**Kick-off: cordless controller for serological pipettes**

Cell-culture labs fill and empty graduated pipettes of 1 to 100 ml all day, in gloves and often in a dim hood. They need a motorised, hand-held pipette controller. We plan for 10,000 a year.

**Use**
- One hand holds it, draws and dispenses. The finger varies the flow, with at least 4 mm of travel in all and at most 12 N. A hard squeeze of 40 N must do no harm.
- Top speeds for drawing and dispensing are set separately and shown readably in dim light.
- 25 ml fills within 5 seconds. Blocked suction and pressure reach 20 kPa, for thick media and a damp filter.
- When the finger lets go, no drop falls for 30 seconds.
- One charge gives 1.5 hours of actual pumping, spread over a shift.

**Fits**
- Pipette mouth ends of 4.8 to 8.0 mm, pushed in with at most 20 N. A full 100 ml pipette must stay put.
- The labs' disposable disc filter: 25 mm over its case, 4.5 mm thick, with a push-on spigot on each side.
- A 5 V charger with a 5.5 x 2.1 mm barrel plug.

**Limits**
- At most 160 x 155 x 35 mm and 220 g.
- Whatever an overfilled pipette can wet, apart from the filter, comes off without tools and survives 121 °C steam for 20 minutes. The rest is wiped with 70% ethanol.
- Liquid that gets past the filter must be visible without opening the unit.

**Cost and making**
- Works cost: 40 euros at most, bought parts included.
- We are a small plastics and rubber moulder with our own assembly benches. Our presses mould one material at a time. One person assembles each unit, so nothing may need a second pair of hands while the housing closes.

---

**Moving 100 ml of air from a hand-held body**

The obvious air source is a piston that draws the whole volume. In a body 35 mm thick the bore can be about 30 mm, or 707 mm² of area, so 100 ml needs 141 mm of stroke. With its drive that won't go into 160 mm. I need a small pump that runs continuously.

A diaphragm pump with flap valves suits that, but it pumps the same way whichever way its motor turns, so reversing the motor won't reverse the flow. Two pumps would, or one pump with solenoid valves. Both add bought parts against the 40 euro limit, and an on-off solenoid doesn't meter. I choose one pump that always turns one way and two hand-worked valves, one on its suction port and one on its pressure port. Each valve sits directly behind its trigger. Trigger, stem, spring and rings are the same on both.

**Valves that hold a drop and meter by finger**

Each stem is a stepped spool with two O-rings. At rest the rear ring seals a 3.2 mm bore and closes the line to the nose, so the liquid hangs. The front ring stands free in a coned mouth and vents that valve's pump port. When one trigger is pressed, the other valve therefore gives the pump its free inlet or outlet.

A press shuts the vent after about 1.1 mm. From 1.2 mm the rear ring runs along a V notch that deepens at 18 degrees, to about 0.5 mm² at full travel. That notch is the finger's flow control. A finger on the trigger closes a microswitch at about 1.9 mm, once the line is already open. At 5 mm the stem's tip meets a bar in the valve cover.

The rings are squeezed 12.5% in front ((4.3 - 2.55)/2 = 0.875 mm for a 1 mm cord) and 17.5% at the rear. Neither crosses a drilled port, which would nick it. Lands with 0.05 mm of play on diameter centre the stem in its reamed bores. The spring has eight working coils of 0.55 mm wire and a rate of about 0.62 N/mm. Fitted from 22 to 15 mm it gives 4.3 N, and 7.4 N at full travel.

A 40 N squeeze runs through the stem's thinnest section, the 1.55 mm rear groove: 40/1.89 = 21 MPa, which acetal carries, as it yields at about 65 MPa. I turn the stems, because a moulded parting line would cross the grooves and leak.

**The pump and the thickness of the grip**

The diaphragm runs between a 7 mm hub and a 16 mm chamber. Its effective area is π/12 x (16² + 16 x 7 + 7²) = 109 mm². An eccentric of 0.8 mm gives a 1.6 mm stroke, so 0.175 ml a turn. At about 5,000 rpm that is 14.6 ml/s before losses, against the 5 ml/s I need. At 20 kPa the diaphragm pushes back with 2.2 N, or 1.7 mNm at the eccentric. A stock size 130 motor stalls at 8.5 mNm, and it is cheap.

The eccentric is turned brass with a half disc as counterweight. It drives an acetal rod through a 5 x 8 x 2.5 mm ball bearing. The diaphragm is silicone with a 0.5 mm web, and the flaps are cut in one 0.5 mm EPDM sheet. Since our presses can't mould rubber onto plastic, the rubbers are separate pieces, clamped by four screws between ABS parts.

The pump frame is 23.5 mm wide. It sits between two 2 mm silicone pads, squeezed 0.25 mm each, that soften its vibration. With 2 mm walls the housing comes to 31 mm.

**Where the heavy things go**

At 2.2 W, 1.5 hours takes 3.3 Wh. A protected lithium cell of 3.7 V and 1,200 mAh holds 4.4 Wh in 16.5 x 62 mm. Stacked in the grip, cell, pump with motor, and charging socket would take 62 + 45 + 17 = 124 mm, too long for a hand. The arm that carries the nose out ahead of the fingers has to exist anyway, so the cell lies in it. Motor and pump fill the grip, with the socket in the heel. Display and speed keys sit at the top rear, where the thumb reaches. An opal tray behind the display spreads the light of one LED.

**A nose that comes apart by hand**

Mouth ends from 4.8 to 8.0 mm rule out a plain O-ring. A collet would add pieces to clean. A silicone holder with a bore tapering from 9.3 to 4.3 mm over 22 mm takes them all. Two sets of six ribs steady the pipette ahead of its seal.

The holder sits in a polypropylene cone that screws onto a mount with a 27 x 1.5 mm thread. Tightening squeezes the holder by 0.5 mm and then clamps the filter's rim. An uncoloured silicone adapter joins the filter to the mount, which is clarified polypropylene. Cone, holder and adapter all stand the steam, which ABS wouldn't. The mount's hexagonal neck is trapped between the housing halves, so it can't turn with the cone.

**A housing that one person can close**

The halves are polished clear polycarbonate, and the hoses are clear silicone, so stray liquid shows. Triggers, keys, neck and socket all pass through the seam. Each opening is then half in either shell and needs no slide in the mould.

At 10,000 a year I mould nearly all the plastics. The valve block is moulded with stock in its sealing bores, which are then reamed in line. Its cover is welded on ultrasonically, because the gallery beneath it must be tight.

I buy the motor, bearing, cell, switches, O-rings, display glass, LED, socket, filter and screws.

Assembly starts with the bearing, pressed into the rod and onto the eccentric. The motor is screwed into the frame, the eccentric pressed onto its shaft, and the diaphragm and plates stacked on. The valves are a second group. Then the right shell lies open like a tray. Board, socket, pump, valves, mount, display, keys and cell all go in from above, with the soldered joints already made on the bench, and the remaining leads and the hoses are connected. The left shell closes over them, and three screws go in from the right. Adapter, filter and cone come last.

**Check against the brief**

- Size and mass: met, 144 x 138 x 31 mm and 190 g against 160 x 155 x 35 mm and 220 g.
- One-handed use: to be tested in gloves, with the triggers 16.5 mm apart.
- Trigger: travel met, 5 mm where 4 are asked. About the last 3 are meant to vary the flow; how evenly they do is to be tested. Force to be tested; I estimate 9.9 N at the end.
- 40 N squeeze: the stem carries it, at 21 of about 65 MPa; the cover's stop bar and weld are to be tested.
- Separate speeds: not shown yet. Two rocker keys and a switch per trigger are drawn; the circuit and software that set the motor's speed must be worked out. Reading the backlit display in dim light is to be tested.
- 25 ml in 5 seconds: to be tested. The pump has nearly three times the flow before losses in filter and hoses.
- 20 kPa: to be tested; I estimate 40 kPa.
- No drop in 30 seconds: to be tested.
- 1.5 hours of pumping: to be tested. 4.4 Wh / 2.2 W gives 2.0 hours before the electronics' share.
- Mouth ends: the taper spans 4.8 to 8.0 mm. The seal on the smallest, which has only the last 0.8 mm of taper clear of ribs, is to be tested.
- Insertion and hold: to be tested; I estimate 17 N in and 14 N out.
- Filter: met, with a 25.4 mm bore for the case and 4.5 mm between cone and mount, but 25 mm is all that the 30 mm collar takes. A larger case won't fit.
- Charger plug: met, the socket is the 5.5 x 2.1 mm type. The circuit that charges the cell from 5 V must be worked out, then tested.
- Steam: cone and holder come off by hand. Gloved fingertips have only 3.6 mm round the adapter's flange; that grip, and thread and fits after repeated cycles, are to be tested. If the grip fails, the adapter needs a pull tab.
- Ethanol: to be tested on the clear shells. The triggers have 0.2 mm gaps, so the housing is wiped, never soaked.
- Visible liquid: met once it reaches the clear hose behind the clear wall; before that, to be tested. The filter's upper spigot ends 37.5 + 7 = 44.5 mm above the cone's tip, and the cone is 42.5 mm long, so a drop comes out 2 mm above the cone's rim. A coloured adapter and an opaque mount would hide it from there to the hose, which is why both are see-through. A test must show that the drop is seen through the clear shell just above the cone, also with a steamed adapter. What is still inside the spigot stays hidden. That is open until the buyer says whether it must show there too.
- Works cost: not costed. Before release it must be, against the 40 euros, with boards, springs and turned parts included.
- One-person closing: to be tested. Everything rests in the right shell, but the cell's rear end lies only on foam until the left shell holds it, and the hoses may spring up. If they do, the right shell needs clips for them.

Two more points stay open. Before the notch opens, the rear ring sweeps 1.2 mm x 8.0 mm², about 10 microlitres, so the liquid moves slightly at the first touch. The buyer must say whether that will do on a 1 ml pipette; if not, the rear bore must shrink. And a filter that gets wet blocks. That protects the valves but stops work until it is changed. A merely damp one has to keep working, so the 20 kPa test must include it.

design.py (build123d, millimetres) builds the pieces and their assembly, and ends with product, the parts list, where each made piece names the folder of its shop programs. Its other words: bodies: what moves as one, the first standing still; joins: how the copies of a body hold; joints: a tree, each at 0 in the pose drawn; after: joints that move first; holds_by: the pair that keeps a setting, or hand, or load; stops: copies that meet at the end of a range; loops: pins that close a linkage; followers: pushed along until they touch; springs: their two ends; order: each copy with the way it comes from, and how far; show: about six seconds of the product at work; stands: false if it is held, hung or bolted down; comes_out: pulls right out; along: threaded on before the wire is fixed; bends: pressed aside as the other moves; limbs: a latch, tab or flap that bends as part of its piece; yearly: how many are made in a year; spec: the ratings, loads, sizes and flows of such a product; harnesses: wires and cables with their ends, holds and runs, cut to length. Part 1 of 2:

FILE: design.py
import functools
import math

from build123d import *


# Housing; x runs to the rear, y up the pipette's axis, z from the seam to the left side
HALF, WALL, DRAFT, RIB_DRAFT, PLAY = 15.5, 2, 1, 0.6, 0.2
RIB, LIP, LIP_H, ROOT = 1.4, 0.8, 1.2, 13.7  # the seam's lip
LEAN = 20
OUTLINE = [  # corner x, y, its radius (hollow if negative), crown of the side that follows
    (-14, 103, 2.5, 2), (14, 103, 100, 2), (43.2, 104, -8, 10), (79.4, 4.5, 2.5, 3), (127.8, 3.5, 2.5, 16),
    (94.5, 95, -14, 5), (116.8, 107.7, 3, 1.5), (107, 134.5, 3, 7.5), (50, 133.8, 330, 9.5), (-14, 117, 2.5, 14)]
CROWN = [(0, 0), (0.2, 0.01), (0.4, 0.045), (0.6, 0.125), (0.76, 0.245), (0.88, 0.41), (0.95, 0.6), (0.985, 0.8), (1, 1)]
SCREWS, BOSS_D, PILOT_D, HEAD_SEAT = [(9.3, 114), (83.5, 108.7), (104.5, 13)], 6.8, 2.6, 12
GRIP = Location((101, 32, 0), LEAN)  # on the motor's face, y up the grip

# Main board
BOARD_T, BOARD_TOP = 1.6, -8.6
BOARD = [(44, 125), (44, 108), (48.5, 104), (73.5, 36), (86.5, 40.5), (81.5, 56.5), (96.5, 62), (87.3, 87.5),
         (87.7, 94.5), (91.5, 100), (104, 108), (99.7, 120.8), (63, 119), (63, 127.5)]
CELL_PLUG, JACK_PLUG, MOTOR_PADS = (GRIP * Location(place, turn) for place, turn in (((20, 78), 90), ((-13, 17), 90), ((3.3, 31.3), 0)))
KEY_PADS, KEY_NETS = GRIP * Location((26.5, 78), 90), ["GND", "KEY1", "KEY2", "KEY3", "KEY4", "GND"]
BOARD_POSTS, POST_D, PIN_D, PIN_L = [(68.6, 98.5), (72.6, 48.3)], 4, 2, 2

# Valves and triggers; x along the stem from the block's front
VALVE, PITCH, TRAVEL = Pos(76, 70.5), 16.5, 5
STEMS = [Pos(-PITCH * math.tan(math.radians(LEAN)), PITCH), Pos(0, 0)]  # fill, dispense
BARREL_D, BLOCK_L, CUP_L, MOUTH_D, MOUTH_L, BORE_D, METER_D, STEP = 10.5, 16.3, 0.8, 5, 2.6, 4.3, 3.2, (8, 9.4)
VALVE_BORE = (BORE_D / 2, MOUTH_L), (BORE_D / 2, STEP[0]), (METER_D / 2, STEP[1]), (METER_D / 2, BLOCK_L + 1)
NOTCH_X, NOTCH_RISE, NOTCH_ANGLE = 11.2, 18, 40
STEM_PLAY, NEEDLE_D, SHANK_D, STEM_TIP = 0.05, 3, 3.5, 14
STEM_D, GUIDE_D = BORE_D - STEM_PLAY, METER_D - STEM_PLAY  # lands that run in the reamed bores and centre the rings
RINGS, RING_SEATS, CORD, GROOVE = (0.6, 10), (2.55, 1.55), 1, 1.3  # greased O-rings: 2.5 x 1 at the vent, 1.5 x 1 at the notch
LAND_W, TIP_FACE, TIP_L, SHANK_END, SHANK_GRIP, SEAT_D, SEAT_T = 0.8, 2, 1.5, -10, 0.03, 6.2, 1.2
NECK = RINGS[0] + GROOVE / 2 + LAND_W, RINGS[1] - GROOVE / 2 - LAND_W
PILLARS, PILLAR_TOP = [(13, -6.8), (6.8, 9.5), (2.6, 27.2)], 4.5
COVER_L, COVER_W, COVER_H, GALLERY, SKIRT, LEDGE, RIDGE_W, RIDGE_H = 33, 16, 5, 3.5, 1, 1.4, 0.6, 0.4
BACK = Pos(BLOCK_L, 0) * Rot(0, 0, LEAN) * Pos(0, 10.3) * Plane.YZ.location  # the block's rear face
SPIGOT_D, SPIGOT_L, AIR_D, HOSE_GRIP, HOSE_D, HOSE_BORE = 2.7, 4.5, 0.9, 4, 3.6, 2.3
BARB_D, BARB_TIP, BARB_L = 1.3 * HOSE_BORE, 2.2, 1.2
PORT_X, PORT_TURNS, PORT_TIPS = 8.2, (27, 180), (11.2, 12.8)
PORT_DIPS = 15, 0  # the fill port dips toward the board, which widens its hose's loop
PORTS = [stem * Pos(PORT_X, 0) * Rot(0, 0, turn) * Rot(-90 - dip, 0, 0) for stem, turn, dip in zip(STEMS, PORT_TURNS, PORT_DIPS)]
NOSE_PORT = Pos(COVER_L / 2, 4.5, 2.6) * Rot(0, 90, 0)
SPRING_L, SPRING_D, SPRING_WIRE, SPRING_COILS, SPRING_FREE = 15, 6, 0.55, 8, 22
TRIGGER_L, TRIGGER_H, TRIGGER_W, TRIGGER_R, SOCKET_L = 18.5, 14, 13, 4, 5.7
FLANGE_H, FLANGE_W, FLANGE_T = 15.4, 16, 1.5
SWITCH_L, SWITCH_H, SWITCH_T, LEG_PITCH, LEG_Y = 12.8, 6.5, 5.8, 5.08, -3.7
HINGE, LEVER_L, LEVER_LIFT = (-5.4, 5.3), 10.8, 12.5
SWITCH_X, SWITCH_Y, FINGER_LEAD = (-10, -2), 13.4, 2
SWITCH_TILT = 6  # toward the fingers, so that on and off outlast the mouldings' tolerance
SWITCHES = [VALVE * stem * Pos(x, way * SWITCH_Y, BOARD_TOP + SWITCH_T / 2) * Rot(90 + 90 * way, 0, SWITCH_TILT)
            for stem, x, way in zip(STEMS, SWITCH_X, (1, -1))]

# Pump
MOTOR_D, MOTOR_FLATS, MOTOR_L, MOTOR_HOLES, MOTOR_TAGS, SHAFT_D, SHAFT_L = 20.1, 15.1, 25, 12, 13, 2, 8
MOTOR_WALL, FRONT_WALL, SINK_D = 2, 3, 3.8
PUMP_W, PUMP_TOP, PUMP_FOOT, PUMP_FACE, PUMP_WALL, ROD_Y = 23.5, 11.5, -13.5, -14, 1.5, -5
HEAD = Plane((PUMP_FACE, ROD_Y, 0), (0, 1, 0), (-1, 0, 0)).location
HEAD_L, HEAD_SCREWS, PLATE_T, LID_T, LID_SEAT = 24, (19, 18), 5.5, 4, 2
HEAD_PILOT, STROKE_ROOM, WINDOW_D, WINDOW_Y = 1.75, 4.4, 9, -6.5
RIM_D, RIM_T, RIM_SEAT, CHAMBER_D, CHAMBER_H, PISTON_D = 20, 1.5, 1.2, 16, 2.2, 7
JOURNAL_D, RACE_D, BEARING_D, BEARING_W = 5, 5.8, 8, 2.5  # ball bearing MR85
THROW, CRANK_D, CRANK_FLAT, WEIGHT_T, CRANK_BORE, CRANK_L = 0.8, 12, 1, 1.4, 1.98, SHAFT_L + ROD_Y + BEARING_W / 2
DIAPHRAGM_T, WEB_T, ROLL_H, CLAMP_T, EYE_D, EYE_WALL, EYE_LIP = 0.9, 0.5, 0.9, 1, 7.9, 1.2, 0.8
RUBBER, SHEET_T, BEAD_W, BEAD_H, DOWEL_X, DOWEL_D = (21, 19), 0.5, 0.7, 0.12, -5.5, 2.8
FLAP_X, FLAP_Y, FLAP_D, RELIEF_D, FLAP_ROOT, FLAP_LIFT = 3.5, 4, 3.4, 5.4, 1.5, 14
PAD_AT, PAD_D, PAD_T, PEGS, PEG_D = (-10.5, -2.5), 13, 2, [(-0.5, -2.8), (-0.5, -9.4)], 2.4

# Nose; z up the pipette's axis from the cone's tip
NOSE = Pos(-1, 59.5) * Rot(-90, 0, 0)
TIP_D, TUBE_D, TUBE_L, COLLAR_D, CONE_L, CONE_WALL, FLUTES = 16.6, 17.6, 31.5, 30, 42.5, 1.5, 30
THREAD_D, THREAD_PITCH, MOUNT_Z, SKIRT_H = 27, 1.5, 37.5, 5.9
HOLDER_L, HOLDER_D, TAPER = 32, 13.2, (9.3, 4.3, 22)  # serological pipette nose: mouth, throat, length
STEADIES = [(7.6, 1.8, 9.6, 1.8), (4.5, 15, 21.2, 1)]  # bore, start, end, width of six ribs that steady mouth ends of 8 and of 4.8
FILTER_D, FILTER_T, ADAPTER_D, ADAPTER_L, ADAPTER_FLANGE, SQUEEZE = 25, 4.5, 9, 8, (15, 1), 0.2
FILTER_Z = MOUNT_Z - FILTER_T  # the cone squeezes the holder, then clamps the filter's rim against the mount
NECK_AF, NECK_H, MOUNT_H, MOUNT_TURN = 13, 2.4, 14.3, -30
MOUNT_PORT, MOUNT_TIP, MOUNT_AIR = Pos(0, 0, 12.1) * Rot(0, 90, 0), 11.5, 1.1

# Cell, display, keys, jack
CELL, CELL_D, CELL_L, CELL_LIFT, CELL_PLAY, STOP_T = Location((14, 114, 0), 1), 16.5, 62, 1, 0.3, 1.6
CUSHION, CUSHION_X = (20, 10, 2), 41  # foam that holds the cell in the left shell's cradles
CLAMP_FRAME, FRAME_L, FRAME_W = Location((41.5, 116, 0), 4), 30, 8
DISPLAY, TRAY, GLASS, TRAY_FLOOR = Location((83.6, 125.3, 0), 3), (33, 21, 3.5), (30, 18, 2.8), 1.5
RIBBON_X, LAMP, LAMP_PITCH, LAMP_LEGS, LAMP_PADS = 3, (2, 3, 4), 2.54, 2, Pos(51, 124.2)
DISPLAY_PADS = Pos((DISPLAY * Pos(RIBBON_X, -8.5)).position)
DISPLAY_NETS = [f"SEG{k}" for k in range(13, -1, -1)] + [f"COM{k}" for k in range(3, -1, -1)]
KEYS = GRIP * Pos(35.4, 80)  # on the key board's face
KEYPAD, KEY, KEY_PITCH, KEY_R, KEY_WEB, KEY_ROCK = (22.6, 23, 3), (8, 19, 8), 11, 2.5, 0.5, 4
CONTACT_PITCH, CONTACT_H, KEY_PEGS, KEY_PEG_D, KEY_RIBBON = 12, 1.6, [(0, -9.3), (0, 9.3)], 1.5, Pos(-2, 3)
JACK, JACK_D, JACK_FLATS, JACK_L, JACK_FLANGE, JACK_NOSE, SNOUT_D = GRIP * Pos(8.2, -35) * Rot(-90, 0, 0), 8, 7, 11, (10, 2), 3.4, 13.4

UP = (Align.CENTER, Align.CENTER, Align.MIN)
DOWN = (Align.CENTER, Align.CENTER, Align.MAX)


def turned(*profile):
    """A body of revolution about z through (radius, z) corners."""
    with BuildPart() as body:
        with BuildSketch(Plane.XZ):
            Polygon(*profile, align=None)
        revolve(axis=Axis.Z)
    return body.part


def flatted(d, flats, more=0.0):
    """A circle with two flats."""
    with BuildSketch() as section:
        Circle(d / 2 + more)
        Rectangle(flats + 2 * more, 2 * d, mode=Mode.INTERSECT)
    return section.sketch


def spigot(tip):
    """A barbed tail for the silicone hose, along z."""
    return turned((0, 0), (SPIGOT_D / 2, 0), (SPIGOT_D / 2, tip - BARB_L), (BARB_D / 2, tip - BARB_L), (BARB_TIP / 2, tip), (0, tip))


def airway(tip, d=AIR_D):
    """The bore of a spigot, drafted."""
    return turned((0, 0), (d / 2 - 0.12, 0), (d / 2, tip), (0, tip))


def outline(inset, share=0.0, wall=0.0):
    """The housing's side outline, drawn in by inset and by a share of each side's crown."""
    corners, moved = [Vector(x, y) for x, y, _, _ in OUTLINE], []
    sides = [(Vector(0, 0, 1).cross(b - a).normalized(), wall + inset + (row[3] - wall / 2) * share)
             for a, b, row in zip(corners, corners[1:] + corners[:1], OUTLINE)]
    for corner, (m, a), (n, b) in zip(corners, sides[-1:] + sides, sides):
        moved.append(corner + Vector(a * n.Y - b * m.Y, b * m.X - a * n.X) / m.cross(n).Z)
    with BuildSketch() as side:
        Polygon(*moved, align=None)
        for corner, row in zip(moved, OUTLINE):
            fillet(side.vertices().sort_by_distance(corner)[0], abs(row[2] - wall))
    return side.face()


@functools.cache
def half_body(wall=0.0):
    """The housing's form below the seam, less a wall."""
    slope = math.tan(math.radians(DRAFT)) * HALF
    return Solid.make_loft([Pos(0, 0, (wall - HALF) * deep) * outline(slope * deep, share, wall).outer_wire() for deep, share in CROWN])


def ribs(*rows, thick=RIB):
    """Ribs that rise from a shell's side: frame, from, to, height of the edge over the seam."""
    with BuildPart() as made:
        for frame, a, b, top in rows:
            way = Vector(b) - Vector(a)
            with BuildSketch(Plane.XY.offset(-ROOT)):
                with Locations(frame * Pos(Vector(a) + way / 2)):
                    Rectangle(way.length, thick, rotation=math.degrees(math.atan2(way.Y, way.X)))
            extrude(amount=ROOT + top, taper=RIB_DRAFT)
        add(half_body(WALL / 2), mode=Mode.INTERSECT)
    return made.part


def post(d, top, bore=0.0):
    """A drafted post from a shell's side, cored down to the wall."""
    lean, floor = math.tan(math.radians(RIB_DRAFT)) * (ROOT + top), WALL - HALF
    core = [(bore / 2, top), (bore / 2 - lean, floor), (0, floor)] if bore else [(0, top)]
    return turned((0, -ROOT), (d / 2, -ROOT), (d / 2 - lean, top), *core)


def snout():
    return JACK * turned((0, -3.6), (SNOUT_D / 2 - 0.6, -3.2), (SNOUT_D / 2, -2.6), (SNOUT_D / 2, 6), (0, 6))


@functools.cache
def openings():
    """What passes the seam: triggers, keys, the nose mount's neck and the jack."""
    with BuildPart() as cuts:
        for stem in STEMS:
            with BuildSketch(VALVE * stem * Plane.YZ.offset(-SPRING_L + 2).location):
                RectangleRounded(TRIGGER_H + 2 * PLAY, TRIGGER_W + 2 * PLAY, TRIGGER_R + PLAY)
            extrude(amount=-12)
        with BuildSketch(KEYS * Plane.YZ.offset(1).location):
            with GridLocations(KEY_PITCH, 0, 2, 1):
                Trapezoid(KEY[0] + 1, KEY[1] / 2 + 0.4, 90 - DRAFT, align=(Align.CENTER, Align.MIN))
            fillet(vertices().group_by(Axis.Y)[-1], KEY_R + 0.4)
            mirror(about=Plane.XZ)
        extrude(amount=6)
        with BuildSketch(NOSE * Pos(0, 0, CONE_L)):
            flat = (NECK_AF + PLAY) / 2
            corner = flat / math.cos(math.radians(30))
            Polygon((flat + 0.1, 0), (flat, corner / 2), (0, corner), (-flat, corner / 2), (-flat - 0.1, 0), align=None)
            mirror(about=Plane.XZ)
        extrude(amount=5)
        neck, rim, deep = (JACK_D + PLAY) / 2, (JACK_FLANGE[0] + PLAY) / 2, -JACK_FLANGE[1] - PLAY
        with Locations(JACK):
            add(turned((0, -5), (neck, -5), (neck, deep), (rim, deep), (rim, 0), (0, 0)))
        extrude(JACK * flatted(JACK_D, JACK_FLATS, PLAY / 2), 9)
    return cuts.part


@functools.cache
def bare_shell():
    """What both shells share, below the seam."""
    end, under, over = TRAY[0] / 2 + RIB / 2 + 0.1, -RIB / 2, TRAY_FLOOR + GLASS[2] + PLAY / 2
    behind, edge = -BOARD_T - RIB / 2 + 0.05, KEYPAD[0] / 2
    with BuildPart() as shell:
        add(half_body())
        add(snout())
        split(bisect_by=Plane.XY, keep=Keep.BOTTOM)
        add(half_body(WALL), mode=Mode.SUBTRACT)
        with BuildPart():  # flat lands for the triggers' flanges and the keypad
            with BuildSketch(Plane.XY.offset(-ROOT)):
                with Locations(VALVE * Pos(-SPRING_L, 0) * Rot(0, 0, LEAN) * Pos(0.05 - FLANGE_T, -10)):
                    Rectangle(5, 39, align=(Align.MAX, Align.MIN))
                with Locations(KEYS * Pos(KEYPAD[2] - 0.1, 0)):
                    Rectangle(3, 30, align=(Align.MIN, Align.CENTER))
            extrude(amount=ROOT, taper=RIB_DRAFT)
            add(half_body(WALL / 2), mode=Mode.INTERSECT)
        add(ribs((Pos(0.6, 112), (0, 0), (0, 10), -7),
                 (DISPLAY, (-end - 2, under), (end + 1.5, under), -8.7),
                 *[(DISPLAY, (x, under), (x, 12), -6) for x in (-end, end)],
                 *[(DISPLAY, (x, y), (x, 12), top) for x in (-13, 0, 13) for y, top in ((over, -7), (under, -TRAY[1] / 2 - 0.1))],
                 (KEYS, (behind, -17), (behind, 17), -8.5),
                 *[(KEYS, (behind - 0.02, way * (edge - 2)), (behind - 0.02, way * 17), -2) for way in (-1, 1)]))
    return shell.part


def cell_seat(side):
    """The cradles' hollow, wide enough for the fattest pack; side is -1 in the shell that is mirrored."""
    r = CELL_D / 2 + CELL_PLAY
    return CELL * Pos(0, 0, side * (CELL_LIFT - CELL_PLAY)) * Rot(0, 90, 0) * turned((0, 0), (r, 0), (r, CELL_L), (0, CELL_L))


def tag_recess():
    with BuildPart() as recess:
        with BuildSketch(CLAMP_FRAME * Pos(0, 0, 0.4 - HALF)):
            RectangleRounded(FRAME_L - 2, FRAME_W - 1.6, 2.5)
        extrude(amount=-1)
    return recess.part


def pillar_places():
    return [VALVE * Pos(p) for p in PILLARS]


def make_right_shell():
    under_board = BOARD_TOP - BOARD_T
    with BuildPart() as shell:
        add(bare_shell())
        add(ribs((CELL, (11.2, -15), (11.2, 12), -3)) - cell_seat(1))
        add(ribs((GRIP, (12.6, 56), (13.2, 61), -1.5)))
        with Locations(*SCREWS):
            add(post(BOSS_D + 2, under_board))
        with Locations(*BOARD_POSTS, *pillar_places()):
            add(post(POST_D + 0.4, under_board, PIN_D + PLAY))
        with Locations(GRIP * Pos(PAD_AT)):
            add(post(PAD_D + 2.6, WALL - HALF + 0.8, PAD_D + 0.4))
        with BuildSketch():
            add(outline(0, wall=WALL - LIP + PLAY / 2))
            add(outline(0, wall=WALL - 0.02), mode=Mode.SUBTRACT)
            with Locations(JACK.position):
                Rectangle(SNOUT_D, 12, rotation=LEAN, mode=Mode.SUBTRACT)
        extrude(amount=LIP_H)
        add(openings(), mode=Mode.SUBTRACT)
        with Locations(*SCREWS):
            add(turned((0, -HALF - 1), (3.1, -HALF - 1), (3, -HEAD_SEAT), (1.6, -HEAD_SEAT), (1.6, 0), (0, 0)), mode=Mode.SUBTRACT)
    return shell.part


def make_left_shell():
    x, y, stop = FRAME_L / 2, FRAME_W / 2, CELL_L + CELL_PLAY + STOP_T / 2
    back = BLOCK_L + COVER_H / math.cos(math.radians(LEAN)) + 0.4
    with BuildPart() as shell:
        add(bare_shell())
        extrude(outline(0, wall=WALL - LIP), -LIP_H - 0.1, mode=Mode.SUBTRACT)
        add(ribs(*[(CLAMP_FRAME, (-x, way * y), (x, way * y), -10.5) for way in (-1, 1)],
                 *[(CLAMP_FRAME, (way * x, -y - 0.8), (way * x, y + 0.8), -4.5) for way in (-1, 1)]) - cell_seat(-1))
        add(ribs((CELL, (-2.5, 0), (-CELL_PLAY, 0), -2),  # the cell's end stops, the rear one buttressed
                 (CELL, (stop, 1), (stop, 7), -3), (CELL, (stop, 3.5), (stop + 8, 3.5), -3.2), thick=STOP_T))
        add(ribs((GRIP, (15, 63), (18.6, 66), -1.5),
                 *[(Pos(place), (0, 0), to, -10.5) for place, to in zip(BOARD_POSTS, ((8.3, -0.7), (-10, 0)))],
                 *[(VALVE * stem, (1, 0), (back + 0.5, 0), -11.8) for stem in STEMS],
                 *[(VALVE * stem, (back, 0), (back + 8, 0), -1.5) for stem in STEMS]))
        for stem, edge in zip(STEMS, (RIB - FLANGE_H / 2, FLANGE_H / 2 - RIB)):  # rails against the triggers' roll
            add(ribs((VALVE * stem, (-SPRING_L - 9, edge), (TRAVEL - SPRING_L + 3, edge), -FLANGE_W / 2 - 0.15), thick=1.7))
        with Locations(*SCREWS):
            add(post(BOSS_D, BOARD_T - BOARD_TOP, PILOT_D))
        with Locations(*BOARD_POSTS):
            add(post(POST_D, -BOARD_TOP))
            with Locations((0, 0, -BOARD_TOP)):
                Cylinder(PIN_D / 2, BOARD_T + 1, align=UP)
        with Locations(*pillar_places()):
            add(post(POST_D + 0.45, -PILLAR_TOP, PIN_D + PLAY))
        with Locations(GRIP * Pos(PAD_AT)):
            add(post(PAD_D + 2.6, WALL - HALF + 0.8, PAD_D + 0.4))
        with Locations(*[GRIP * Pos(p) for p in PEGS]):
            add(post(5, -PUMP_W / 2 - 0.1, PEG_D + PLAY))
        add(openings(), mode=Mode.SUBTRACT)
        add(tag_recess(), mode=Mode.SUBTRACT)
        mirror(about=Plane.XY, mode=Mode.REPLACE)
    return shell.part


def make_nose_cone():
    tip, tube, collar = TIP_D / 2, TUBE_D / 2, COLLAR_D / 2
    with BuildPart() as cone:
        with BuildSketch(Plane.XZ) as section:
            Polygon((5.6, 0), (tip, 0), (tube, TUBE_L), (collar - 0.15, TUBE_L), (collar, CONE_L), (THREAD_D / 2, CONE_L),
                    (THREAD_D / 2, MOUNT_Z - 1), (FILTER_D / 2 + 0.3, MOUNT_Z - 1.5), (FILTER_D / 2 + 0.2, TUBE_L + CONE_WALL),
                    (tube - CONE_WALL, TUBE_L + CONE_WALL), (tip - CONE_WALL, CONE_WALL), (5, CONE_WALL), (5, 0.6), align=None)
            fillet([section.vertices().sort_by_distance(p)[0] for p in ((tip, 0), (tube, TUBE_L), (collar, TUBE_L))], 0.8)
        revolve(axis=Axis.Z)
        with PolarLocations(collar + 0.7, FLUTES, 6):
            add(turned((0, TUBE_L - 1), (1.45, TUBE_L - 1), (1.2, CONE_L - 2.5), (0, CONE_L - 1.3)), mode=Mode.SUBTRACT)
    return cone.part


def make_pipette_holder():
    mouth, throat, long = TAPER
    with BuildPart() as holder:
        add(turned((mouth / 2, 0), (HOLDER_D / 2, 0), (HOLDER_D / 2, HOLDER_L), (1.95, HOLDER_L),
                   (1.75, long + 2), (1.75, long), (throat / 2, long)))
        for z in range(3, HOLDER_L, 6):  # ribs, squeezed by the cone
            crest = (TIP_D + (TUBE_D - TIP_D) * z / TUBE_L) / 2 - CONE_WALL + 0.1
            add(turned((6, z - 1.5), (crest, z - 0.4), (crest, z + 0.4), (6, z + 1.5)))
        for d, z, end, wide in STEADIES:  # they fade into the taper, which seals
            with BuildSketch(*[place * Plane.XZ.location for place in PolarLocations(0, 6)]):
                Polygon((d / 2 + 1, z - 1.6), (d / 2 + 1, end), ((mouth - (mouth - throat) * end / long) / 2, end), (d / 2, z), align=None)
            extrude(amount=wide / 2, both=True)
    return holder.part


def make_filter():
    with BuildPart() as disc:
        add(turned((1.1, -7.5), (1.98, -7.5), (2.205, 0), (FILTER_D / 2, 0), (FILTER_D / 2, FILTER_T), (2.6, FILTER_T),
                   (2.5, FILTER_T + 3.5), (2.25, FILTER_T + 3.5), (2.15, FILTER_T + 7), (1.1, FILTER_T + 7)))
    return disc.part


def make_filter_adapter():
    """Two ribs seal in the mount and leave the rubber room to swell; the flange is pinched to pull it out."""
    body, crest, (flange, thick) = ADAPTER_D / 2 - 0.6, ADAPTER_D / 2 + SQUEEZE, ADAPTER_FLANGE
    with BuildPart() as adapter:
        add(turned((2.7, 0), (flange / 2, 0), (flange / 2, thick), (body, thick), (body, ADAPTER_L), (1.95, ADAPTER_L),
                   (2.1, 3.9), (2.35, 3.5), (2.45, 0.4)))
        for z in (4.2, 6.4):
            add(turned((body - 0.1, z - 0.9), (crest, z - 0.25), (crest, z + 0.25), (body - 0.1, z + 0.9)))
    return adapter.part


def make_nose_mount():
    rim, socket, collar = THREAD_D / 2, ADAPTER_D / 2, SKIRT_H + NECK_H
    with BuildPart() as mount:
        add(turned((0, 0), (rim - 0.4, 0), (rim, 0.4), (rim, SKIRT_H - 0.3), (6, SKIRT_H + 0.1), (6, collar - 0.15), (8.5, collar),
                   (8.5, collar + 1.6), (6, collar + 2), (6, MOUNT_H - 1), (5, MOUNT_H - 0.3), (0, MOUNT_H)))
        with BuildSketch(Plane.XY.offset(SKIRT_H - 0.5)):
            RegularPolygon(NECK_AF / 2, 6, major_radius=False)
        extrude(amount=NECK_H + 1)
        with Locations(MOUNT_PORT):
            add(spigot(MOUNT_TIP))
            add(airway(MOUNT_TIP, MOUNT_AIR), mode=Mode.SUBTRACT)
        recess, floor = SKIRT_H - 3.1, ADAPTER_L - SQUEEZE
        add(turned((0, 0), (rim - 2.3, 0), (rim - 2.4, recess), (socket + 0.35, recess), (socket + 0.05, recess + 0.5), (socket - 0.05, floor),
                   (3.2, floor), (3.1, MOUNT_H - 1.6), (0, MOUNT_H - 1.6)), mode=Mode.SUBTRACT)
    return mount.part


def make_trigger():
    """Along x from the spring's seat."""
    rear, front = Plane.YZ.rotated((0, 0, LEAN)), 2.4 - TRIGGER_L
    with BuildPart() as trigger:
        with BuildSketch(Plane.YZ.offset(3)):
            RectangleRounded(TRIGGER_H + 0.2, TRIGGER_W + 0.2, TRIGGER_R)
        extrude(amount=-TRIGGER_L - 3, taper=DRAFT)
        with Locations((-TRIGGER_L - 29, 0)):
            Cylinder(30, 20, rotation=(0, 0, 90), mode=Mode.SUBTRACT)
        fillet(trigger.faces().sort_by(Axis.X)[0].edges(), 0.8)
        split(bisect_by=rear.offset(-FLANGE_T), keep=Keep.BOTTOM)
        with BuildSketch(rear):
            RectangleRounded(FLANGE_H / math.cos(math.radians(LEAN)), FLANGE_W, 0.8)
        extrude(amount=FLANGE_T / math.cos(math.radians(LEAN)), dir=(-1, 0, 0))
        with BuildSketch(Plane.YZ.offset(3)):
            RectangleRounded(TRIGGER_H - 2.4, TRIGGER_W - 2.4, TRIGGER_R - 1.3)
        extrude(amount=front - 3, taper=DRAFT, mode=Mode.SUBTRACT)
        add(turned((1.1, front - 0.3), (3.25, front - 0.3), (3, -SEAT_T), (SHANK_D / 2, -SEAT_T),
                   (SHANK_D / 2, -SOCKET_L - PLAY), (1.3, -SOCKET_L - PLAY)), rotation=(0, 90, 0))
        for x, way in zip(SWITCH_X, (1, -1)):  # fingers that work the switch levers
            tip, y = x + Vector(HINGE).rotate(Axis.Z, SWITCH_TILT).X + FINGER_LEAD + SPRING_L, way * FLANGE_H / 2
            root = -y * math.tan(math.radians(LEAN)) - 0.8
            with BuildSketch(Plane.YZ.offset(root)):
                with Locations((y - way * 0.9, BOARD_TOP + SWITCH_T / 2 + 0.3)):
                    Rectangle(1.8, 3.2)
            extrude(amount=tip - root, taper=RIB_DRAFT)
    return trigger.part


def make_valve_stem():
    """z = 0 at the block's front. The spring bears on the stem's collar, so nothing pulls on the fit in the trigger."""
    land, neck, needle, shank, plug = STEM_D / 2, RING_SEATS[0] / 2, NEEDLE_D / 2, SHANK_D / 2, (SHANK_D + SHANK_GRIP) / 2
    end, collar, guide = -SPRING_L - SOCKET_L, -SPRING_L - SEAT_T, GUIDE_D / 2
    with BuildPart() as stem:
        with BuildSketch(Plane.XZ):
            Polygon((0, end), (shank - 0.15, end), (plug, end + 0.5), (plug, collar), (SEAT_D / 2, collar), (SEAT_D / 2, -SPRING_L),
                    (shank, -SPRING_L), (shank, SHANK_END), (land, SHANK_END), (land, NECK[0]), (neck, NECK[0]), (neck, NECK[1]),
                    (needle, NECK[1]), (needle, RINGS[1]), (guide, RINGS[1]), (guide, STEM_TIP - TIP_L), (TIP_FACE / 2, STEM_TIP),
                    (0, STEM_TIP), align=None)
            for z, d in zip(RINGS, RING_SEATS):
                with Locations((d / 2, z)):
                    Rectangle(CORD, GROOVE, align=(Align.MIN, Align.CENTER), mode=Mode.SUBTRACT)
        revolve(axis=Axis.Z)
    return stem.part


def make_o_ring(seat):
    with BuildPart() as ring:
        Torus((seat + CORD) / 2, CORD / 2)
    return ring.part


def make_spring():
    with BuildPart() as spring:
        Cylinder(SPRING_D / 2, SPRING_L, align=UP)
        Cylinder(SPRING_D / 2 - SPRING_WIRE, SPRING_L, align=UP, mode=Mode.SUBTRACT)
    return spring.part


def make_valve_block(bore=VALVE_BORE):
    """At rest the pump's port vents round the front ring, which stands free in the coned mouth, and the rear ring holds the liquid.
    A press first runs the front ring into its bore, then the rear one along a V notch that deepens and so meters the air."""
    with BuildPart() as block:
        with Locations(*[stem * Pos(-CUP_L, 0) for stem in STEMS]):
            Cylinder(BARREL_D / 2, BLOCK_L + 3, rotation=(0, 90, 0), align=UP)
        with BuildSketch():
            Polygon((1.5, 0), (5, -8.3), (14, -8.3), (19, -4), (8, 25), (3.2, 28), (2.2, 26.5), (4.2, 21.3), (-4.5, 20), align=None)
        extrude(amount=1.75, both=True)
        split(bisect_by=Plane(BACK).offset(-1.8), keep=Keep.BOTTOM)
        with BuildSketch(BACK * Plane.XZ.location):
            Rectangle(COVER_L - 2 * SKIRT, 4)
        extrude(amount=COVER_W / 2 - SKIRT, both=True, taper=RIB_DRAFT)
        split(bisect_by=Plane(BACK), keep=Keep.BOTTOM)
        pin, leg, foot = PIN_D / 2, POST_D / 2, BOARD_TOP - BOARD_T - 1.4
        with Locations(*PILLARS):
            add(turned((0, foot), (pin, foot), (pin, BOARD_TOP), (leg - 0.3, BOARD_TOP), (leg - 0.15, 0), (leg - 0.3, PILLAR_TOP),
                       (pin, PILLAR_TOP), (pin, PILLAR_TOP + PIN_L), (0, PILLAR_TOP + PIN_L)))
        for port, tip in zip(PORTS, PORT_TIPS):
            with Locations(port):
                add(spigot(tip))
                Cylinder(AIR_D / 2, tip, align=UP, mode=Mode.SUBTRACT)
        cup = (SPRING_D + PLAY) / 2
        with Locations(*STEMS):
            add(turned((0, -CUP_L), (cup + 0.1, -CUP_L), (cup, 0), (MOUTH_D / 2, 0), *bore, (0, bore[-1][1])), rotation=(0, 90, 0), mode=Mode.SUBTRACT)
        with BuildSketch(*[stem * Location((NOTCH_X, METER_D / 2), NOTCH_RISE) * Plane.YZ.location for stem in STEMS]):
            flank = 2 * math.tan(math.radians(NOTCH_ANGLE / 2))
            Polygon((0, 0), (-2, flank), (-2, -flank), align=None)
        extrude(amount=BLOCK_L - NOTCH_X, mode=Mode.SUBTRACT)
    return block.part


def weld_ridge(inset, high):
    """A V round the valve cover's ledge."""
    long, wide = (size - 2 * (SKIRT + inset) for size in (COVER_L, COVER_W))
    with BuildPart() as ridge:
        for way, mode in ((1, Mode.ADD), (-1, Mode.SUBTRACT)):
            for z, across in ((0, RIDGE_W), (high, 0.1)):
                with BuildSketch(Plane.XY.offset(z)):
                    Rectangle(long + way * across, wide + way * across)
            loft(ruled=True, mode=mode)
    return ridge.part


def valve_cover_blank():
    """As moulded: the ultrasonic weld melts the energy director into the flash trap beside it."""
    return make_valve_cover() + weld_ridge(0.75 * LEDGE, -RIDGE_H) - weld_ridge(0.25 * LEDGE, RIDGE_H)


def make_valve_cover():
    """As welded to the block."""
    with BuildPart() as cover:
        with BuildSketch(Plane.XY.offset(-1.2)):
            RectangleRounded(COVER_L + 0.2, COVER_W + 0.2, 1)
        extrude(amount=COVER_H + 1.2, taper=DRAFT)
        fillet(cover.edges().group_by(Axis.Z)[-1], 0.6)
        Box(COVER_L - 2 * SKIRT + 0.1, COVER_W - 2 * SKIRT + 0.1, 3, align=DOWN, mode=Mode.SUBTRACT)
        with BuildSketch():
            Rectangle(COVER_L - 2 * (SKIRT + LEDGE), COVER_W - 2 * (SKIRT + LEDGE))
        extrude(amount=GALLERY, taper=DRAFT, mode=Mode.SUBTRACT)
        with BuildSketch(*[BACK.inverse() * stem * Plane.YZ.offset(STEM_TIP + TRAVEL).location for stem in STEMS]):
            Rectangle(3.2, COVER_W - 2 * SKIRT - LEDGE)  # bars that stop the stems
        extrude(amount=1.6, dir=(0, 0, 1))
        with BuildSketch(Plane.XY.offset(COVER_H)):
            SlotOverall(20, 4)
        extrude(amount=-0.4, mode=Mode.SUBTRACT)
        with Locations(NOSE_PORT * Pos(0, 0, -1)):
            add(spigot(SPIGOT_L + 1))
            Cylinder(AIR_D / 2, 2 * SPIGOT_L + 2, mode=Mode.SUBTRACT)
    return cover.part


def make_switch():
    with BuildPart() as case:
        with BuildSketch():
            with Locations((0, SWITCH_H / 2 - 1.5)):
                Rectangle(SWITCH_L, SWITCH_H)
            with GridLocations(6.5, 0, 2, 1):
                Circle(1, mode=Mode.SUBTRACT)
        extrude(amount=SWITCH_T / 2, both=True)
        with Locations(HINGE):
            Box(1.6, 1, SWITCH_T)
            Box(2, 2, SWITCH_T - 1, mode=Mode.SUBTRACT)
            with Locations((0, 0.3)):
                Box(2, 1, SWITCH_T, align=(Align.CENTER, Align.MIN, Align.CENTER), mode=Mode.SUBTRACT)
            Cylinder(0.17, SWITCH_T, mode=Mode.SUBTRACT)
    return case.part


def make_switch_lever():
    with BuildPart() as lever:
        with Locations(Location(HINGE, LEVER_LIFT)):
            Cylinder(0.15, SWITCH_T)
            Box(LEVER_L, 0.3, 3.2, align=(Align.MIN, Align.CENTER, Align.CENTER))
    return lever.part


def make_switch_legs(hand=1):
    low, half = -hand * (SWITCH_T / 2 + BOARD_T + 0.8), hand * 0.4
    with BuildPart() as legs:
        with BuildSketch(*[Plane.YZ.offset(k * LEG_PITCH) for k in (-1, 0, 1)]):
            Polygon((-1.5, half), (LEG_Y - 0.4, half), (LEG_Y - 0.4, low), (LEG_Y + 0.4, low), (LEG_Y + 0.4, -half), (-1.5, -half), align=None)
        extrude(amount=0.25, both=True)
    return legs.part


def make_motor():
    with BuildPart() as motor:
        extrude(flatted(MOTOR_D, MOTOR_FLATS), 1.5 - MOTOR_L)
        fillet(motor.edges().group_by(Axis.Z)[-1], 0.9)
        extrude(Pos(0, 0, -MOTOR_L) * flatted(MOTOR_D, MOTOR_FLATS, -0.4), 1.5)
        Cylinder(3.05, 1.6, align=UP)
        with GridLocations(0, MOTOR_HOLES, 1, 2):
            Cylinder(1, 7, mode=Mode.SUBTRACT)
        with Locations((0, 0, -MOTOR_L)):
            Cylinder(3.05, 1.5, align=DOWN)
            with GridLocations(0, MOTOR_TAGS, 1, 2):
                Box(2, 0.4, 3, align=DOWN)
        Hole(SHAFT_D / 2 + 0.02)
    return motor.part


def make_motor_shaft():
    """Its tail shows in the rear boss, and stands on the anvil while the eccentric is pressed on flush."""
    with BuildPart() as shaft:
        with Locations((0, 0, SHAFT_L)):
            Cylinder(SHAFT_D / 2, SHAFT_L + MOTOR_L + 1.5, align=DOWN)
        chamfer(shaft.edges().group_by(Axis.Z)[-1], 0.2)
    return shaft.part


def make_eccentric():
    """Journal, a shoulder for the inner ring, and a half disc that balances journal, bearing and rod."""
    journal, shoulder, weight = JOURNAL_D / 2, RACE_D / 2, WEIGHT_T - CRANK_L
    with BuildPart() as crank:
        add(turned((0, 0), (journal - 0.2, 0), (journal, -0.2), (journal, -BEARING_W), (shoulder, -BEARING_W), (shoulder, weight),
                   (CRANK_D / 2, weight), (CRANK_D / 2, -CRANK_L), (0, -CRANK_L)))
        with Locations((CRANK_FLAT, 0, weight)):
            Box(CRANK_D, CRANK_D, WEIGHT_T, align=(Align.MIN, Align.CENTER, Align.MAX), mode=Mode.SUBTRACT)
        with Locations((-THROW, 0)):
            Hole(CRANK_BORE / 2)
    return crank.part


def make_bearing_ring(bore, outside):
    with BuildPart() as ring:
        Cylinder(outside / 2, BEARING_W, align=UP)
        Hole(bore / 2)
    return ring.part


def frame_section(less=0.0):
    with BuildSketch() as section:
        Circle(PUMP_W / 2 - less)
        Rectangle(-PUMP_FACE - (FRONT_WALL if less else 0), PUMP_W - 2 * less, align=(Align.MAX, Align.CENTER))
        if less:  # the screws' bosses stay
            with Locations((PUMP_FACE, PUMP_W / 2), (PUMP_FACE, -PUMP_W / 2)):
                RectangleRounded(13, 9.4, 1.5, mode=Mode.SUBTRACT)
    return section.sketch


def crank_window():
    return Pos(PUMP_W / 2, WINDOW_Y) * Rot(0, 90, 0) * turned((0, -4), (WINDOW_D / 2 - 0.1, -4), (WINDOW_D / 2, 1), (0, 1))


def make_pump_frame():
    top, foot, toe = Plane.XZ.offset(-PUMP_TOP), ROD_Y - HEAD_L / 2, PUMP_FACE + 6
    with BuildPart() as frame:
        extrude(top * frame_section(), PUMP_TOP - foot)
        with BuildSketch():
            with Locations((toe, PUMP_FOOT)):
                RectangleRounded(30, 10, 3, align=(Align.MIN, Align.MAX))
        extrude(amount=PUMP_W, both=True, mode=Mode.SUBTRACT)
        extrude(top * flatted(MOTOR_D, MOTOR_FLATS, 0.2), PUMP_TOP, taper=RIB_DRAFT, mode=Mode.SUBTRACT)
        with BuildSketch(top):
            with Locations((PUMP_FACE + 3.5, 0)):
                RectangleRounded(2.8, 14, 1)
        extrude(amount=PUMP_TOP, taper=RIB_DRAFT, mode=Mode.SUBTRACT)
        extrude(Pos(0, foot) * Rot(-90, 0, 0) * frame_section(PUMP_WALL), -foot - MOTOR_WALL, taper=RIB_DRAFT, mode=Mode.SUBTRACT)
        with Locations(Plane.XZ.offset(MOTOR_WALL)):
            Cylinder(3.1, MOTOR_WALL, align=DOWN, mode=Mode.SUBTRACT)
            with GridLocations(0, MOTOR_HOLES, 1, 2):
                add(turned((0, 0), (SINK_D / 2, 0), (1.1, 1.1 - SINK_D / 2), (1.1, -MOTOR_WALL), (0, -MOTOR_WALL)), mode=Mode.SUBTRACT)
        for d, deep, taper in ((RIM_D, RIM_SEAT, 0), (CHAMBER_D, STROKE_ROOM, DRAFT)):
            with BuildSketch(HEAD * Rot(180, 0, 0)):
                Circle(d / 2)
            extrude(amount=deep, taper=taper, mode=Mode.SUBTRACT)
        with Locations(HEAD):
            with GridLocations(*HEAD_SCREWS, 2, 2):
                Cylinder(HEAD_PILOT / 2, 6.2, align=DOWN, mode=Mode.SUBTRACT)
        add(crank_window(), mode=Mode.SUBTRACT)
        with Locations(*[(x, y, PUMP_W / 2 - 0.5) for x, y in PEGS]):
            Cylinder(PEG_D / 2, 2, align=UP)
    return frame.part


def make_pump_rod():
    """z = 0 under the clamp plate, the eye's axis along x. The bearing is pressed in against a lip."""
    seat, head, web = -DIAPHRAGM_T, PISTON_D / 2, BEARING_W - 0.3
    with BuildPart() as rod:
        add(turned((0, 0), (1.9, 0), (1.9, seat), (head - 0.3, seat), (head, seat - 0.2), (head, seat - 1), (1.9, seat - 1.6),
                   (1.9, -5.8), (1, -6.6), (0, -6.6)))
        with Locations((0, 0, PUMP_FACE)):
            Box(web, 3, -PUMP_FACE - 5, align=UP)
        with Locations(Location((-BEARING_W / 2, 0, PUMP_FACE), (0, 90, 0))):
            Cylinder(EYE_D / 2 + EYE_WALL, BEARING_W + EYE_LIP, align=UP)
            Cylinder(EYE_D / 2, BEARING_W, align=UP, mode=Mode.SUBTRACT)
            Hole(EYE_D / 2 - 0.3)
        add(turned((2.3, seat), (2.3 + BEAD_W, seat), (2.3 + BEAD_W, 0.8 * seat), (2.3, 0.8 * seat)))  # sealing bead
        Cylinder(0.675, 5.6, align=DOWN, mode=Mode.SUBTRACT)
    return rod.part


def make_diaphragm():
    """Moulded at mid stroke: a clamped hub, a thin rolling web, and a rim with a sealing bead."""
    hub, wall, rim, mid = PISTON_D / 2, CHAMBER_D / 2, RIM_D / 2 - PLAY, -DIAPHRAGM_T / 2
    with BuildPart() as diaphragm:
        with BuildSketch(Plane.XZ):
            Polygon((1.9, 0), (1.9, -DIAPHRAGM_T), (hub, -DIAPHRAGM_T), (hub + 0.5, mid), (hub, 0), align=None)
            Polygon((wall, 0), (wall - 0.5, mid), (wall, -DIAPHRAGM_T), (wall + PLAY, -DIAPHRAGM_T), (wall + PLAY, -RIM_T),
                    (rim, -RIM_T), (rim, 0), align=None)
            SlotArc(Edge.make_three_point_arc((hub + 0.2, mid), ((hub + wall) / 2, mid + ROLL_H), (wall - 0.2, mid)), WEB_T)
        revolve(axis=Axis.Z)
    return diaphragm.part


def make_clamp_plate():
    with BuildPart() as plate:
        Cylinder(PISTON_D / 2, CLAMP_T, align=UP)
        fillet(plate.edges().filter_by(GeomType.CIRCLE), 0.25)
        Hole(0.9)
    return plate.part


def head_slab(thick):
    with BuildPart() as slab:
        with BuildSketch():
            RectangleRounded(HEAD_L, PUMP_W, 0.6)
        extrude(amount=thick, taper=RIB_DRAFT)
        with GridLocations(*HEAD_SCREWS, 2, 2):
            Cone(1.15, 1.25, thick, align=UP, mode=Mode.SUBTRACT)
    return slab.part


def make_chamber_plate():
    with BuildPart() as plate:
        add(head_slab(PLATE_T))
        with BuildSketch():
            Circle(CHAMBER_D / 2)
        extrude(amount=CHAMBER_H, taper=25, mode=Mode.SUBTRACT)
        Cylinder(2.2, 3.7, align=UP, mode=Mode.SUBTRACT)
        with BuildSketch(Plane.XY.offset(PLATE_T)):
            SlotOverall(*RUBBER)
        extrude(amount=-SHEET_T, mode=Mode.SUBTRACT)
        with Locations((DOWEL_X, 0, PLATE_T - SHEET_T)):  # keys sheet and cover
            Cone(DOWEL_D / 2, DOWEL_D / 2 - 0.1, SHEET_T + 1, align=UP)
        with Locations((FLAP_X, -FLAP_Y, PLATE_T)):  # room for the suction flap
            CounterBoreHole(0.9, RELIEF_D / 2, SHEET_T + 1)
        with Locations((FLAP_X, FLAP_Y, PLATE_T)):  # seat of the pressure flap
            Hole(0.9)
    return plate.part


def make_valve_sheet():
    with BuildPart() as sheet:
        with BuildSketch():
            SlotOverall(RUBBER[0] - 0.4, RUBBER[1] - 0.4)
            with Locations((FLAP_X, -FLAP_Y), (FLAP_X, FLAP_Y)):
                Circle(RELIEF_D / 2, mode=Mode.SUBTRACT)
                Circle(FLAP_D / 2)
                Rectangle(RELIEF_D, 1.2, align=(Align.MAX, Align.CENTER))
            with Locations((DOWEL_X, 0)):
                Circle((DOWEL_D + PLAY) / 2, mode=Mode.SUBTRACT)
        extrude(amount=SHEET_T)
    return sheet.part


def make_port_cover():
    with BuildPart() as cover:
        add(head_slab(LID_T))
        with BuildSketch(Plane.XY.offset(LID_SEAT)):
            with GridLocations(HEAD_L, PUMP_W, 2, 2):
                RectangleRounded(10, 10.5, 2.4)
        extrude(amount=LID_T, mode=Mode.SUBTRACT)
        with Locations((DOWEL_X, 0)):
            Cylinder((DOWEL_D + PLAY) / 2, 2, align=UP, mode=Mode.SUBTRACT)
        with BuildSketch():  # a sealing bead round each flap; the suction flap lies flat on the face itself
            with Locations((FLAP_X, -FLAP_Y), (FLAP_X, FLAP_Y)):
                Circle(RELIEF_D / 2 + 0.3 + BEAD_W)
                Circle(RELIEF_D / 2 + 0.3, mode=Mode.SUBTRACT)
        extrude(amount=-BEAD_H)
        reach = HEAD_L / 2 + SPIGOT_L - FLAP_X
        for y, d in ((-FLAP_Y, 1.8), (FLAP_Y, RELIEF_D)):  # suction port, room for the pressure flap
            with Locations(Location((FLAP_X, y, LID_T / 2), (0, 90, 0))):
                add(spigot(reach))
                add(airway(reach), mode=Mode.SUBTRACT)
            with Locations((FLAP_X, y)):
                Cylinder(d / 2, LID_T - 1.2, align=UP, mode=Mode.SUBTRACT)
    return cover.part


def make_pump_pad():
    with BuildPart() as pad:
        Cylinder(PAD_D / 2, PAD_T, align=UP)
    return pad.part


def board_holes():
    """Places and diameters of the main board's fixing holes."""
    pins = BOARD_POSTS + [tuple(p.position)[:2] for p in pillar_places()]
    return [(p, PIN_D + 0.2) for p in pins] + [(SCREWS[1], BOSS_D + 0.2)]

def make_main_board():
    with BuildPart() as board:
        with BuildSketch() as shape:
            Polygon(*BOARD, align=None)
            fillet(shape.vertices(), 1)
            for place, d in board_holes():
                with Locations(place):
                    Circle(d / 2, mode=Mode.SUBTRACT)
            with Locations(*[tuple((s * Pos(k * LEG_PITCH, LEG_Y)).position)[:2] for s in SWITCHES for k in (-1, 0, 1)]):
                Circle(0.6, mode=Mode.SUBTRACT)
        extrude(amount=BOARD_T)
    return board.part


def make_key_board():
    with BuildPart() as board:
        with BuildSketch():
            RectangleRounded(*KEYPAD[:2], 4.5)
            with Locations(*KEY_PEGS):
                Circle(KEY_PEG_D / 2, mode=Mode.SUBTRACT)
        extrude(amount=BOARD_T)
    return board.part


def make_keypad():
    roof = KEYPAD[2] - KEY_WEB
    with BuildPart() as keypad:
        with BuildSketch():
            RectangleRounded(*KEYPAD[:2], 4.5)
        extrude(amount=KEYPAD[2])
        with BuildSketch(Plane.XY.offset(KEYPAD[2])):
            with GridLocations(KEY_PITCH, 0, 2, 1):
                RectangleRounded(*KEY[:2], KEY_R)
        extrude(amount=KEY[2] - KEYPAD[2], taper=2)
        fillet(keypad.edges().group_by(Axis.Z)[-1], 0.7)
        with BuildSketch():
            with GridLocations(KEY_PITCH, 0, 2, 1):
                RectangleRounded(KEY[0] + 2, KEY[1] + 2, KEY_R + 0.5)
        extrude(amount=roof, mode=Mode.SUBTRACT)
        with GridLocations(KEY_PITCH, 0, 2, 1):  # each key rocks on a ridge
            Box(KEY[0] - 2, 1.2, roof, align=UP)
        with Locations((0, 0, roof)):
            with GridLocations(KEY_PITCH, CONTACT_PITCH, 2, 2):
                Cylinder(1.2, roof - CONTACT_H - 0.25, align=DOWN)
        with Locations(*KEY_PEGS):
            Cylinder(KEY_PEG_D / 2, BOARD_T, align=DOWN)
    return keypad.part


def make_display_tray():
    """The backlight's opal light guide, lit from the lug at its front."""
    with BuildPart() as tray:
        with BuildSketch(Plane.XY.offset(TRAY[2]) * Rot(180, 0, 0)):
            RectangleRounded(*TRAY[:2], 0.6)
        extrude(amount=TRAY[2], taper=DRAFT)
        with Locations((-TRAY[0] / 2, 0)):
            Box(7, 10, LAMP[0], align=UP)
            Box(LAMP[2], LAMP[1] + 0.1, LAMP[0], align=(Align.MAX, Align.CENTER, Align.MIN), mode=Mode.SUBTRACT)
        with Locations((0, 0, TRAY_FLOOR)):
            Box(GLASS[0] + PLAY, GLASS[1] + PLAY, TRAY[2], align=UP, mode=Mode.SUBTRACT)
        with Locations((RIBBON_X, TRAY[1] / 2)):  # way out for the ribbon
            Box(21, 7.4, 10, mode=Mode.SUBTRACT)
    return tray.part


def make_lamp():
    """Shines toward -z."""
    with BuildPart() as lamp:
        Box(*LAMP, align=UP)
        with GridLocations(0, LAMP_PITCH, 1, 2):
            Box(0.4, 0.4, LAMP[2] + LAMP_LEGS, align=UP)
    return lamp.part


def make_display():
    with BuildPart() as glass:
        Box(*GLASS, align=UP)
    return glass.part


def make_cell():
    with BuildPart() as cell:
        Cylinder(CELL_D / 2, CELL_L, align=UP)
        fillet(cell.edges().filter_by(GeomType.CIRCLE), 1.5)
    return cell.part


def make_cell_cushion():
    with BuildPart() as cushion:
        Box(*CUSHION, align=UP)
    return cushion.part


def make_jack():
    """Socket for a 5 V charger's 5.5 x 2.1 barrel plug, which enters from -z."""
    with BuildPart() as jack:
        extrude(flatted(JACK_D, JACK_FLATS), JACK_L)
        Cylinder(JACK_FLANGE[0] / 2, JACK_FLANGE[1], align=DOWN)
        Cylinder(JACK_D / 2, JACK_NOSE, align=DOWN)
        with Locations((0, 0, -JACK_NOSE)):
            Cylinder(2.9, 9.5, align=UP, mode=Mode.SUBTRACT)
        with Locations((0, 0, -JACK_FLANGE[1])):
            Cylinder(1, JACK_L, align=UP)
        with Locations((0, 0, JACK_L)):
            with GridLocations(0, 4, 1, 2):
                Box(2, 0.4, 3, align=UP)
    return jack.part


def make_screw(d, long, head_d, head_h, point, square=False):
    with BuildPart() as screw:
        add(turned((0, -long), (d / 2 - min(point, 0.4 * d), -long), (d / 2, point - long), (d / 2, 0), (head_d / 2, 0), (head_d / 2, head_h), (0, head_h)))
        fillet(screw.edges().filter_by(GeomType.CIRCLE).group_by(Axis.Z)[-1], head_h / 2)
        with BuildSketch(Plane.XY.offset(head_h)):
            for turn in (0, 90):
                Rectangle(*((0.75 * d, 0.75 * d) if square else (d, d / 4)), rotation=turn)
        extrude(amount=-0.6 * head_h, mode=Mode.SUBTRACT)
    return screw.part


def make_motor_screw():
    with BuildPart() as screw:
        add(turned((0, -4), (0.8, -4), (1, -3.8), (1, 1 - SINK_D / 2), (SINK_D / 2, 0), (0, 0)))
        for turn in (0, 90):
            Box(2, 0.5, 1.6, rotation=(0, 0, turn), mode=Mode.SUBTRACT)
    return screw.part


# Places in the product
MID = Pos(0, 0, HALF)
PUMP, PUMP_HEAD, CRANK = MID * GRIP, MID * GRIP * HEAD, MID * GRIP * Rot(90, 0, 0)
SPOOLS = [MID * VALVE * stem * Rot(0, 90, 0) for stem in STEMS]
PUMP_PORTS = [PUMP_HEAD * Pos(HEAD_L / 2, y, PLATE_T + LID_T / 2) * Rot(0, 90, 0) for y in (-FLAP_Y, FLAP_Y)]  # suction, pressure
SHEET = PUMP_HEAD * Pos(0, 0, PLATE_T - SHEET_T)
JOURNAL = CRANK * Rot(0, 0, 90) * Pos(THROW, 0, SHAFT_L - CRANK_L)  # at mid stroke
ROD_SWING = math.degrees(math.asin(THROW / (PUMP_FACE + DIAPHRAGM_T / 2)))
ROD = PUMP_HEAD * Pos(0, -THROW, PUMP_FACE) * Rot(ROD_SWING, 0, 0) * Pos(0, 0, -PUMP_FACE)
COVER, CONE = MID * VALVE * BACK, MID * NOSE
MOUNT = CONE * Location((0, 0, MOUNT_Z), MOUNT_TURN)
PANEL, SCREEN = MID * KEYS * Plane.YZ.location, MID * DISPLAY * Rot(-90, 0, 0)
LIGHT, PACK = SCREEN * Pos(-TRAY[0] / 2, 0, LAMP[0] / 2) * Rot(0, -90, 0), MID * CELL * Pos(0, 0, CELL_LIFT) * Rot(0, 90, 0)

if __name__ == "__main__":
    trigger, stem, spring, pad = make_trigger(), make_valve_stem(), make_spring(), make_pump_pad()
    vent_ring, metering_ring = map(make_o_ring, RING_SEATS)
    switch, lever = make_switch(), make_switch_lever()
    shell_screw = make_screw(2.9, 13, 5.5, 2.4, 2.3, square=True)
    head_screw, motor_screw = make_screw(2.2, 13, 4.2, 1.8, 1.8), make_motor_screw()
    assembly = Compound(children=[
        MID * make_right_shell(),  # Right shell-1
        MID * make_left_shell(),  # Left shell-1
        *[MID * Location((x, y, -HEAD_SEAT), (180, 0, 0)) * shell_screw for x, y in SCREWS],  # Shell screw
        CONE * make_nose_cone(),  # Nose cone-1
        CONE * Pos(0, 0, CONE_WALL) * make_pipette_holder(),  # Pipette holder-1
        CONE * Pos(0, 0, FILTER_Z) * make_filter(),  # Filter-1
        CONE * Pos(0, 0, FILTER_Z + FILTER_T) * make_filter_adapter(),  # Filter adapter-1
        MOUNT * make_nose_mount(),  # Nose mount-1
        MID * VALVE * make_valve_block(),  # Valve block-1
        COVER * make_valve_cover(),  # Valve cover-1
        *[spool * stem for spool in SPOOLS],  # Valve stem
        *[spool * Pos(0, 0, RINGS[0]) * vent_ring for spool in SPOOLS],  # Front O-ring
        *[spool * Pos(0, 0, RINGS[1]) * metering_ring for spool in SPOOLS],  # Rear O-ring
        *[spool * Pos(0, 0, -SPRING_L) * spring for spool in SPOOLS],  # Spring
        *[MID * VALVE * place * Pos(-SPRING_L, 0) * trigger for place in STEMS],  # Trigger
        *[MID * place * switch for place in SWITCHES],  # Switch
        *[MID * place * lever for place in SWITCHES],  # Switch lever
        MID * SWITCHES[0] * make_switch_legs(-1),  # Left-hand switch legs-1
        MID * SWITCHES[1] * make_switch_legs(1),  # Right-hand switch legs-1
        PUMP * make_pump_frame(),  # Pump frame-1
        CRANK * make_motor(),  # Motor-1
        CRANK * make_motor_shaft(),  # Motor shaft-1
        *[CRANK * Pos(0, way * MOTOR_HOLES / 2, MOTOR_WALL) * motor_screw for way in (-1, 1)],  # Motor screw
        JOURNAL * Rot(180, 0, 0) * make_eccentric(),  # Eccentric-1
        JOURNAL * make_bearing_ring(JOURNAL_D, RACE_D),  # Bearing inner ring-1
        JOURNAL * make_bearing_ring(RACE_D + 0.06, BEARING_D),  # Bearing outer ring-1
        ROD * make_pump_rod(),  # Pump rod-1
        PUMP_HEAD * make_diaphragm(),  # Diaphragm-1
        ROD * make_clamp_plate(),  # Clamp plate-1
        ROD * Pos(0, 0, CLAMP_T) * make_screw(1.7, 6, 3.2, 1.4, 1.4),  # Rod screw-1
        PUMP_HEAD * make_chamber_plate(),  # Chamber plate-1
        SHEET * make_valve_sheet(),  # Valve sheet-1
        PUMP_HEAD * Pos(0, 0, PLATE_T) * make_port_cover(),  # Port cover-1
        *[PUMP_HEAD * Pos(0, 0, PLATE_T + LID_SEAT) * place * head_screw for place in GridLocations(*HEAD_SCREWS, 2, 2)],  # Pump screw
        *[PUMP * Pos(*PAD_AT, z) * pad for z in (WALL - HALF, HALF - WALL - PAD_T)],  # Pump pad
        MID * Pos(0, 0, BOARD_TOP - BOARD_T) * make_main_board(),  # Main board-1
        PANEL * Pos(0, 0, -BOARD_T) * make_key_board(),  # Key board-1
        PANEL * make_keypad(),  # Keypad-1
        SCREEN * make_display_tray(),  # Display tray-1
        SCREEN * Pos(0, 0, TRAY_FLOOR) * make_display(),  # Display-1
        LIGHT * make_lamp(),  # Backlight LED-1
        MID * CELL * Pos(CUSHION_X, 0, BOARD_TOP) * make_cell_cushion(),  # Cell cushion-1
        PACK * make_cell(),  # Battery-1
        MID * JACK * make_jack(),  # Charging jack-1
    ])
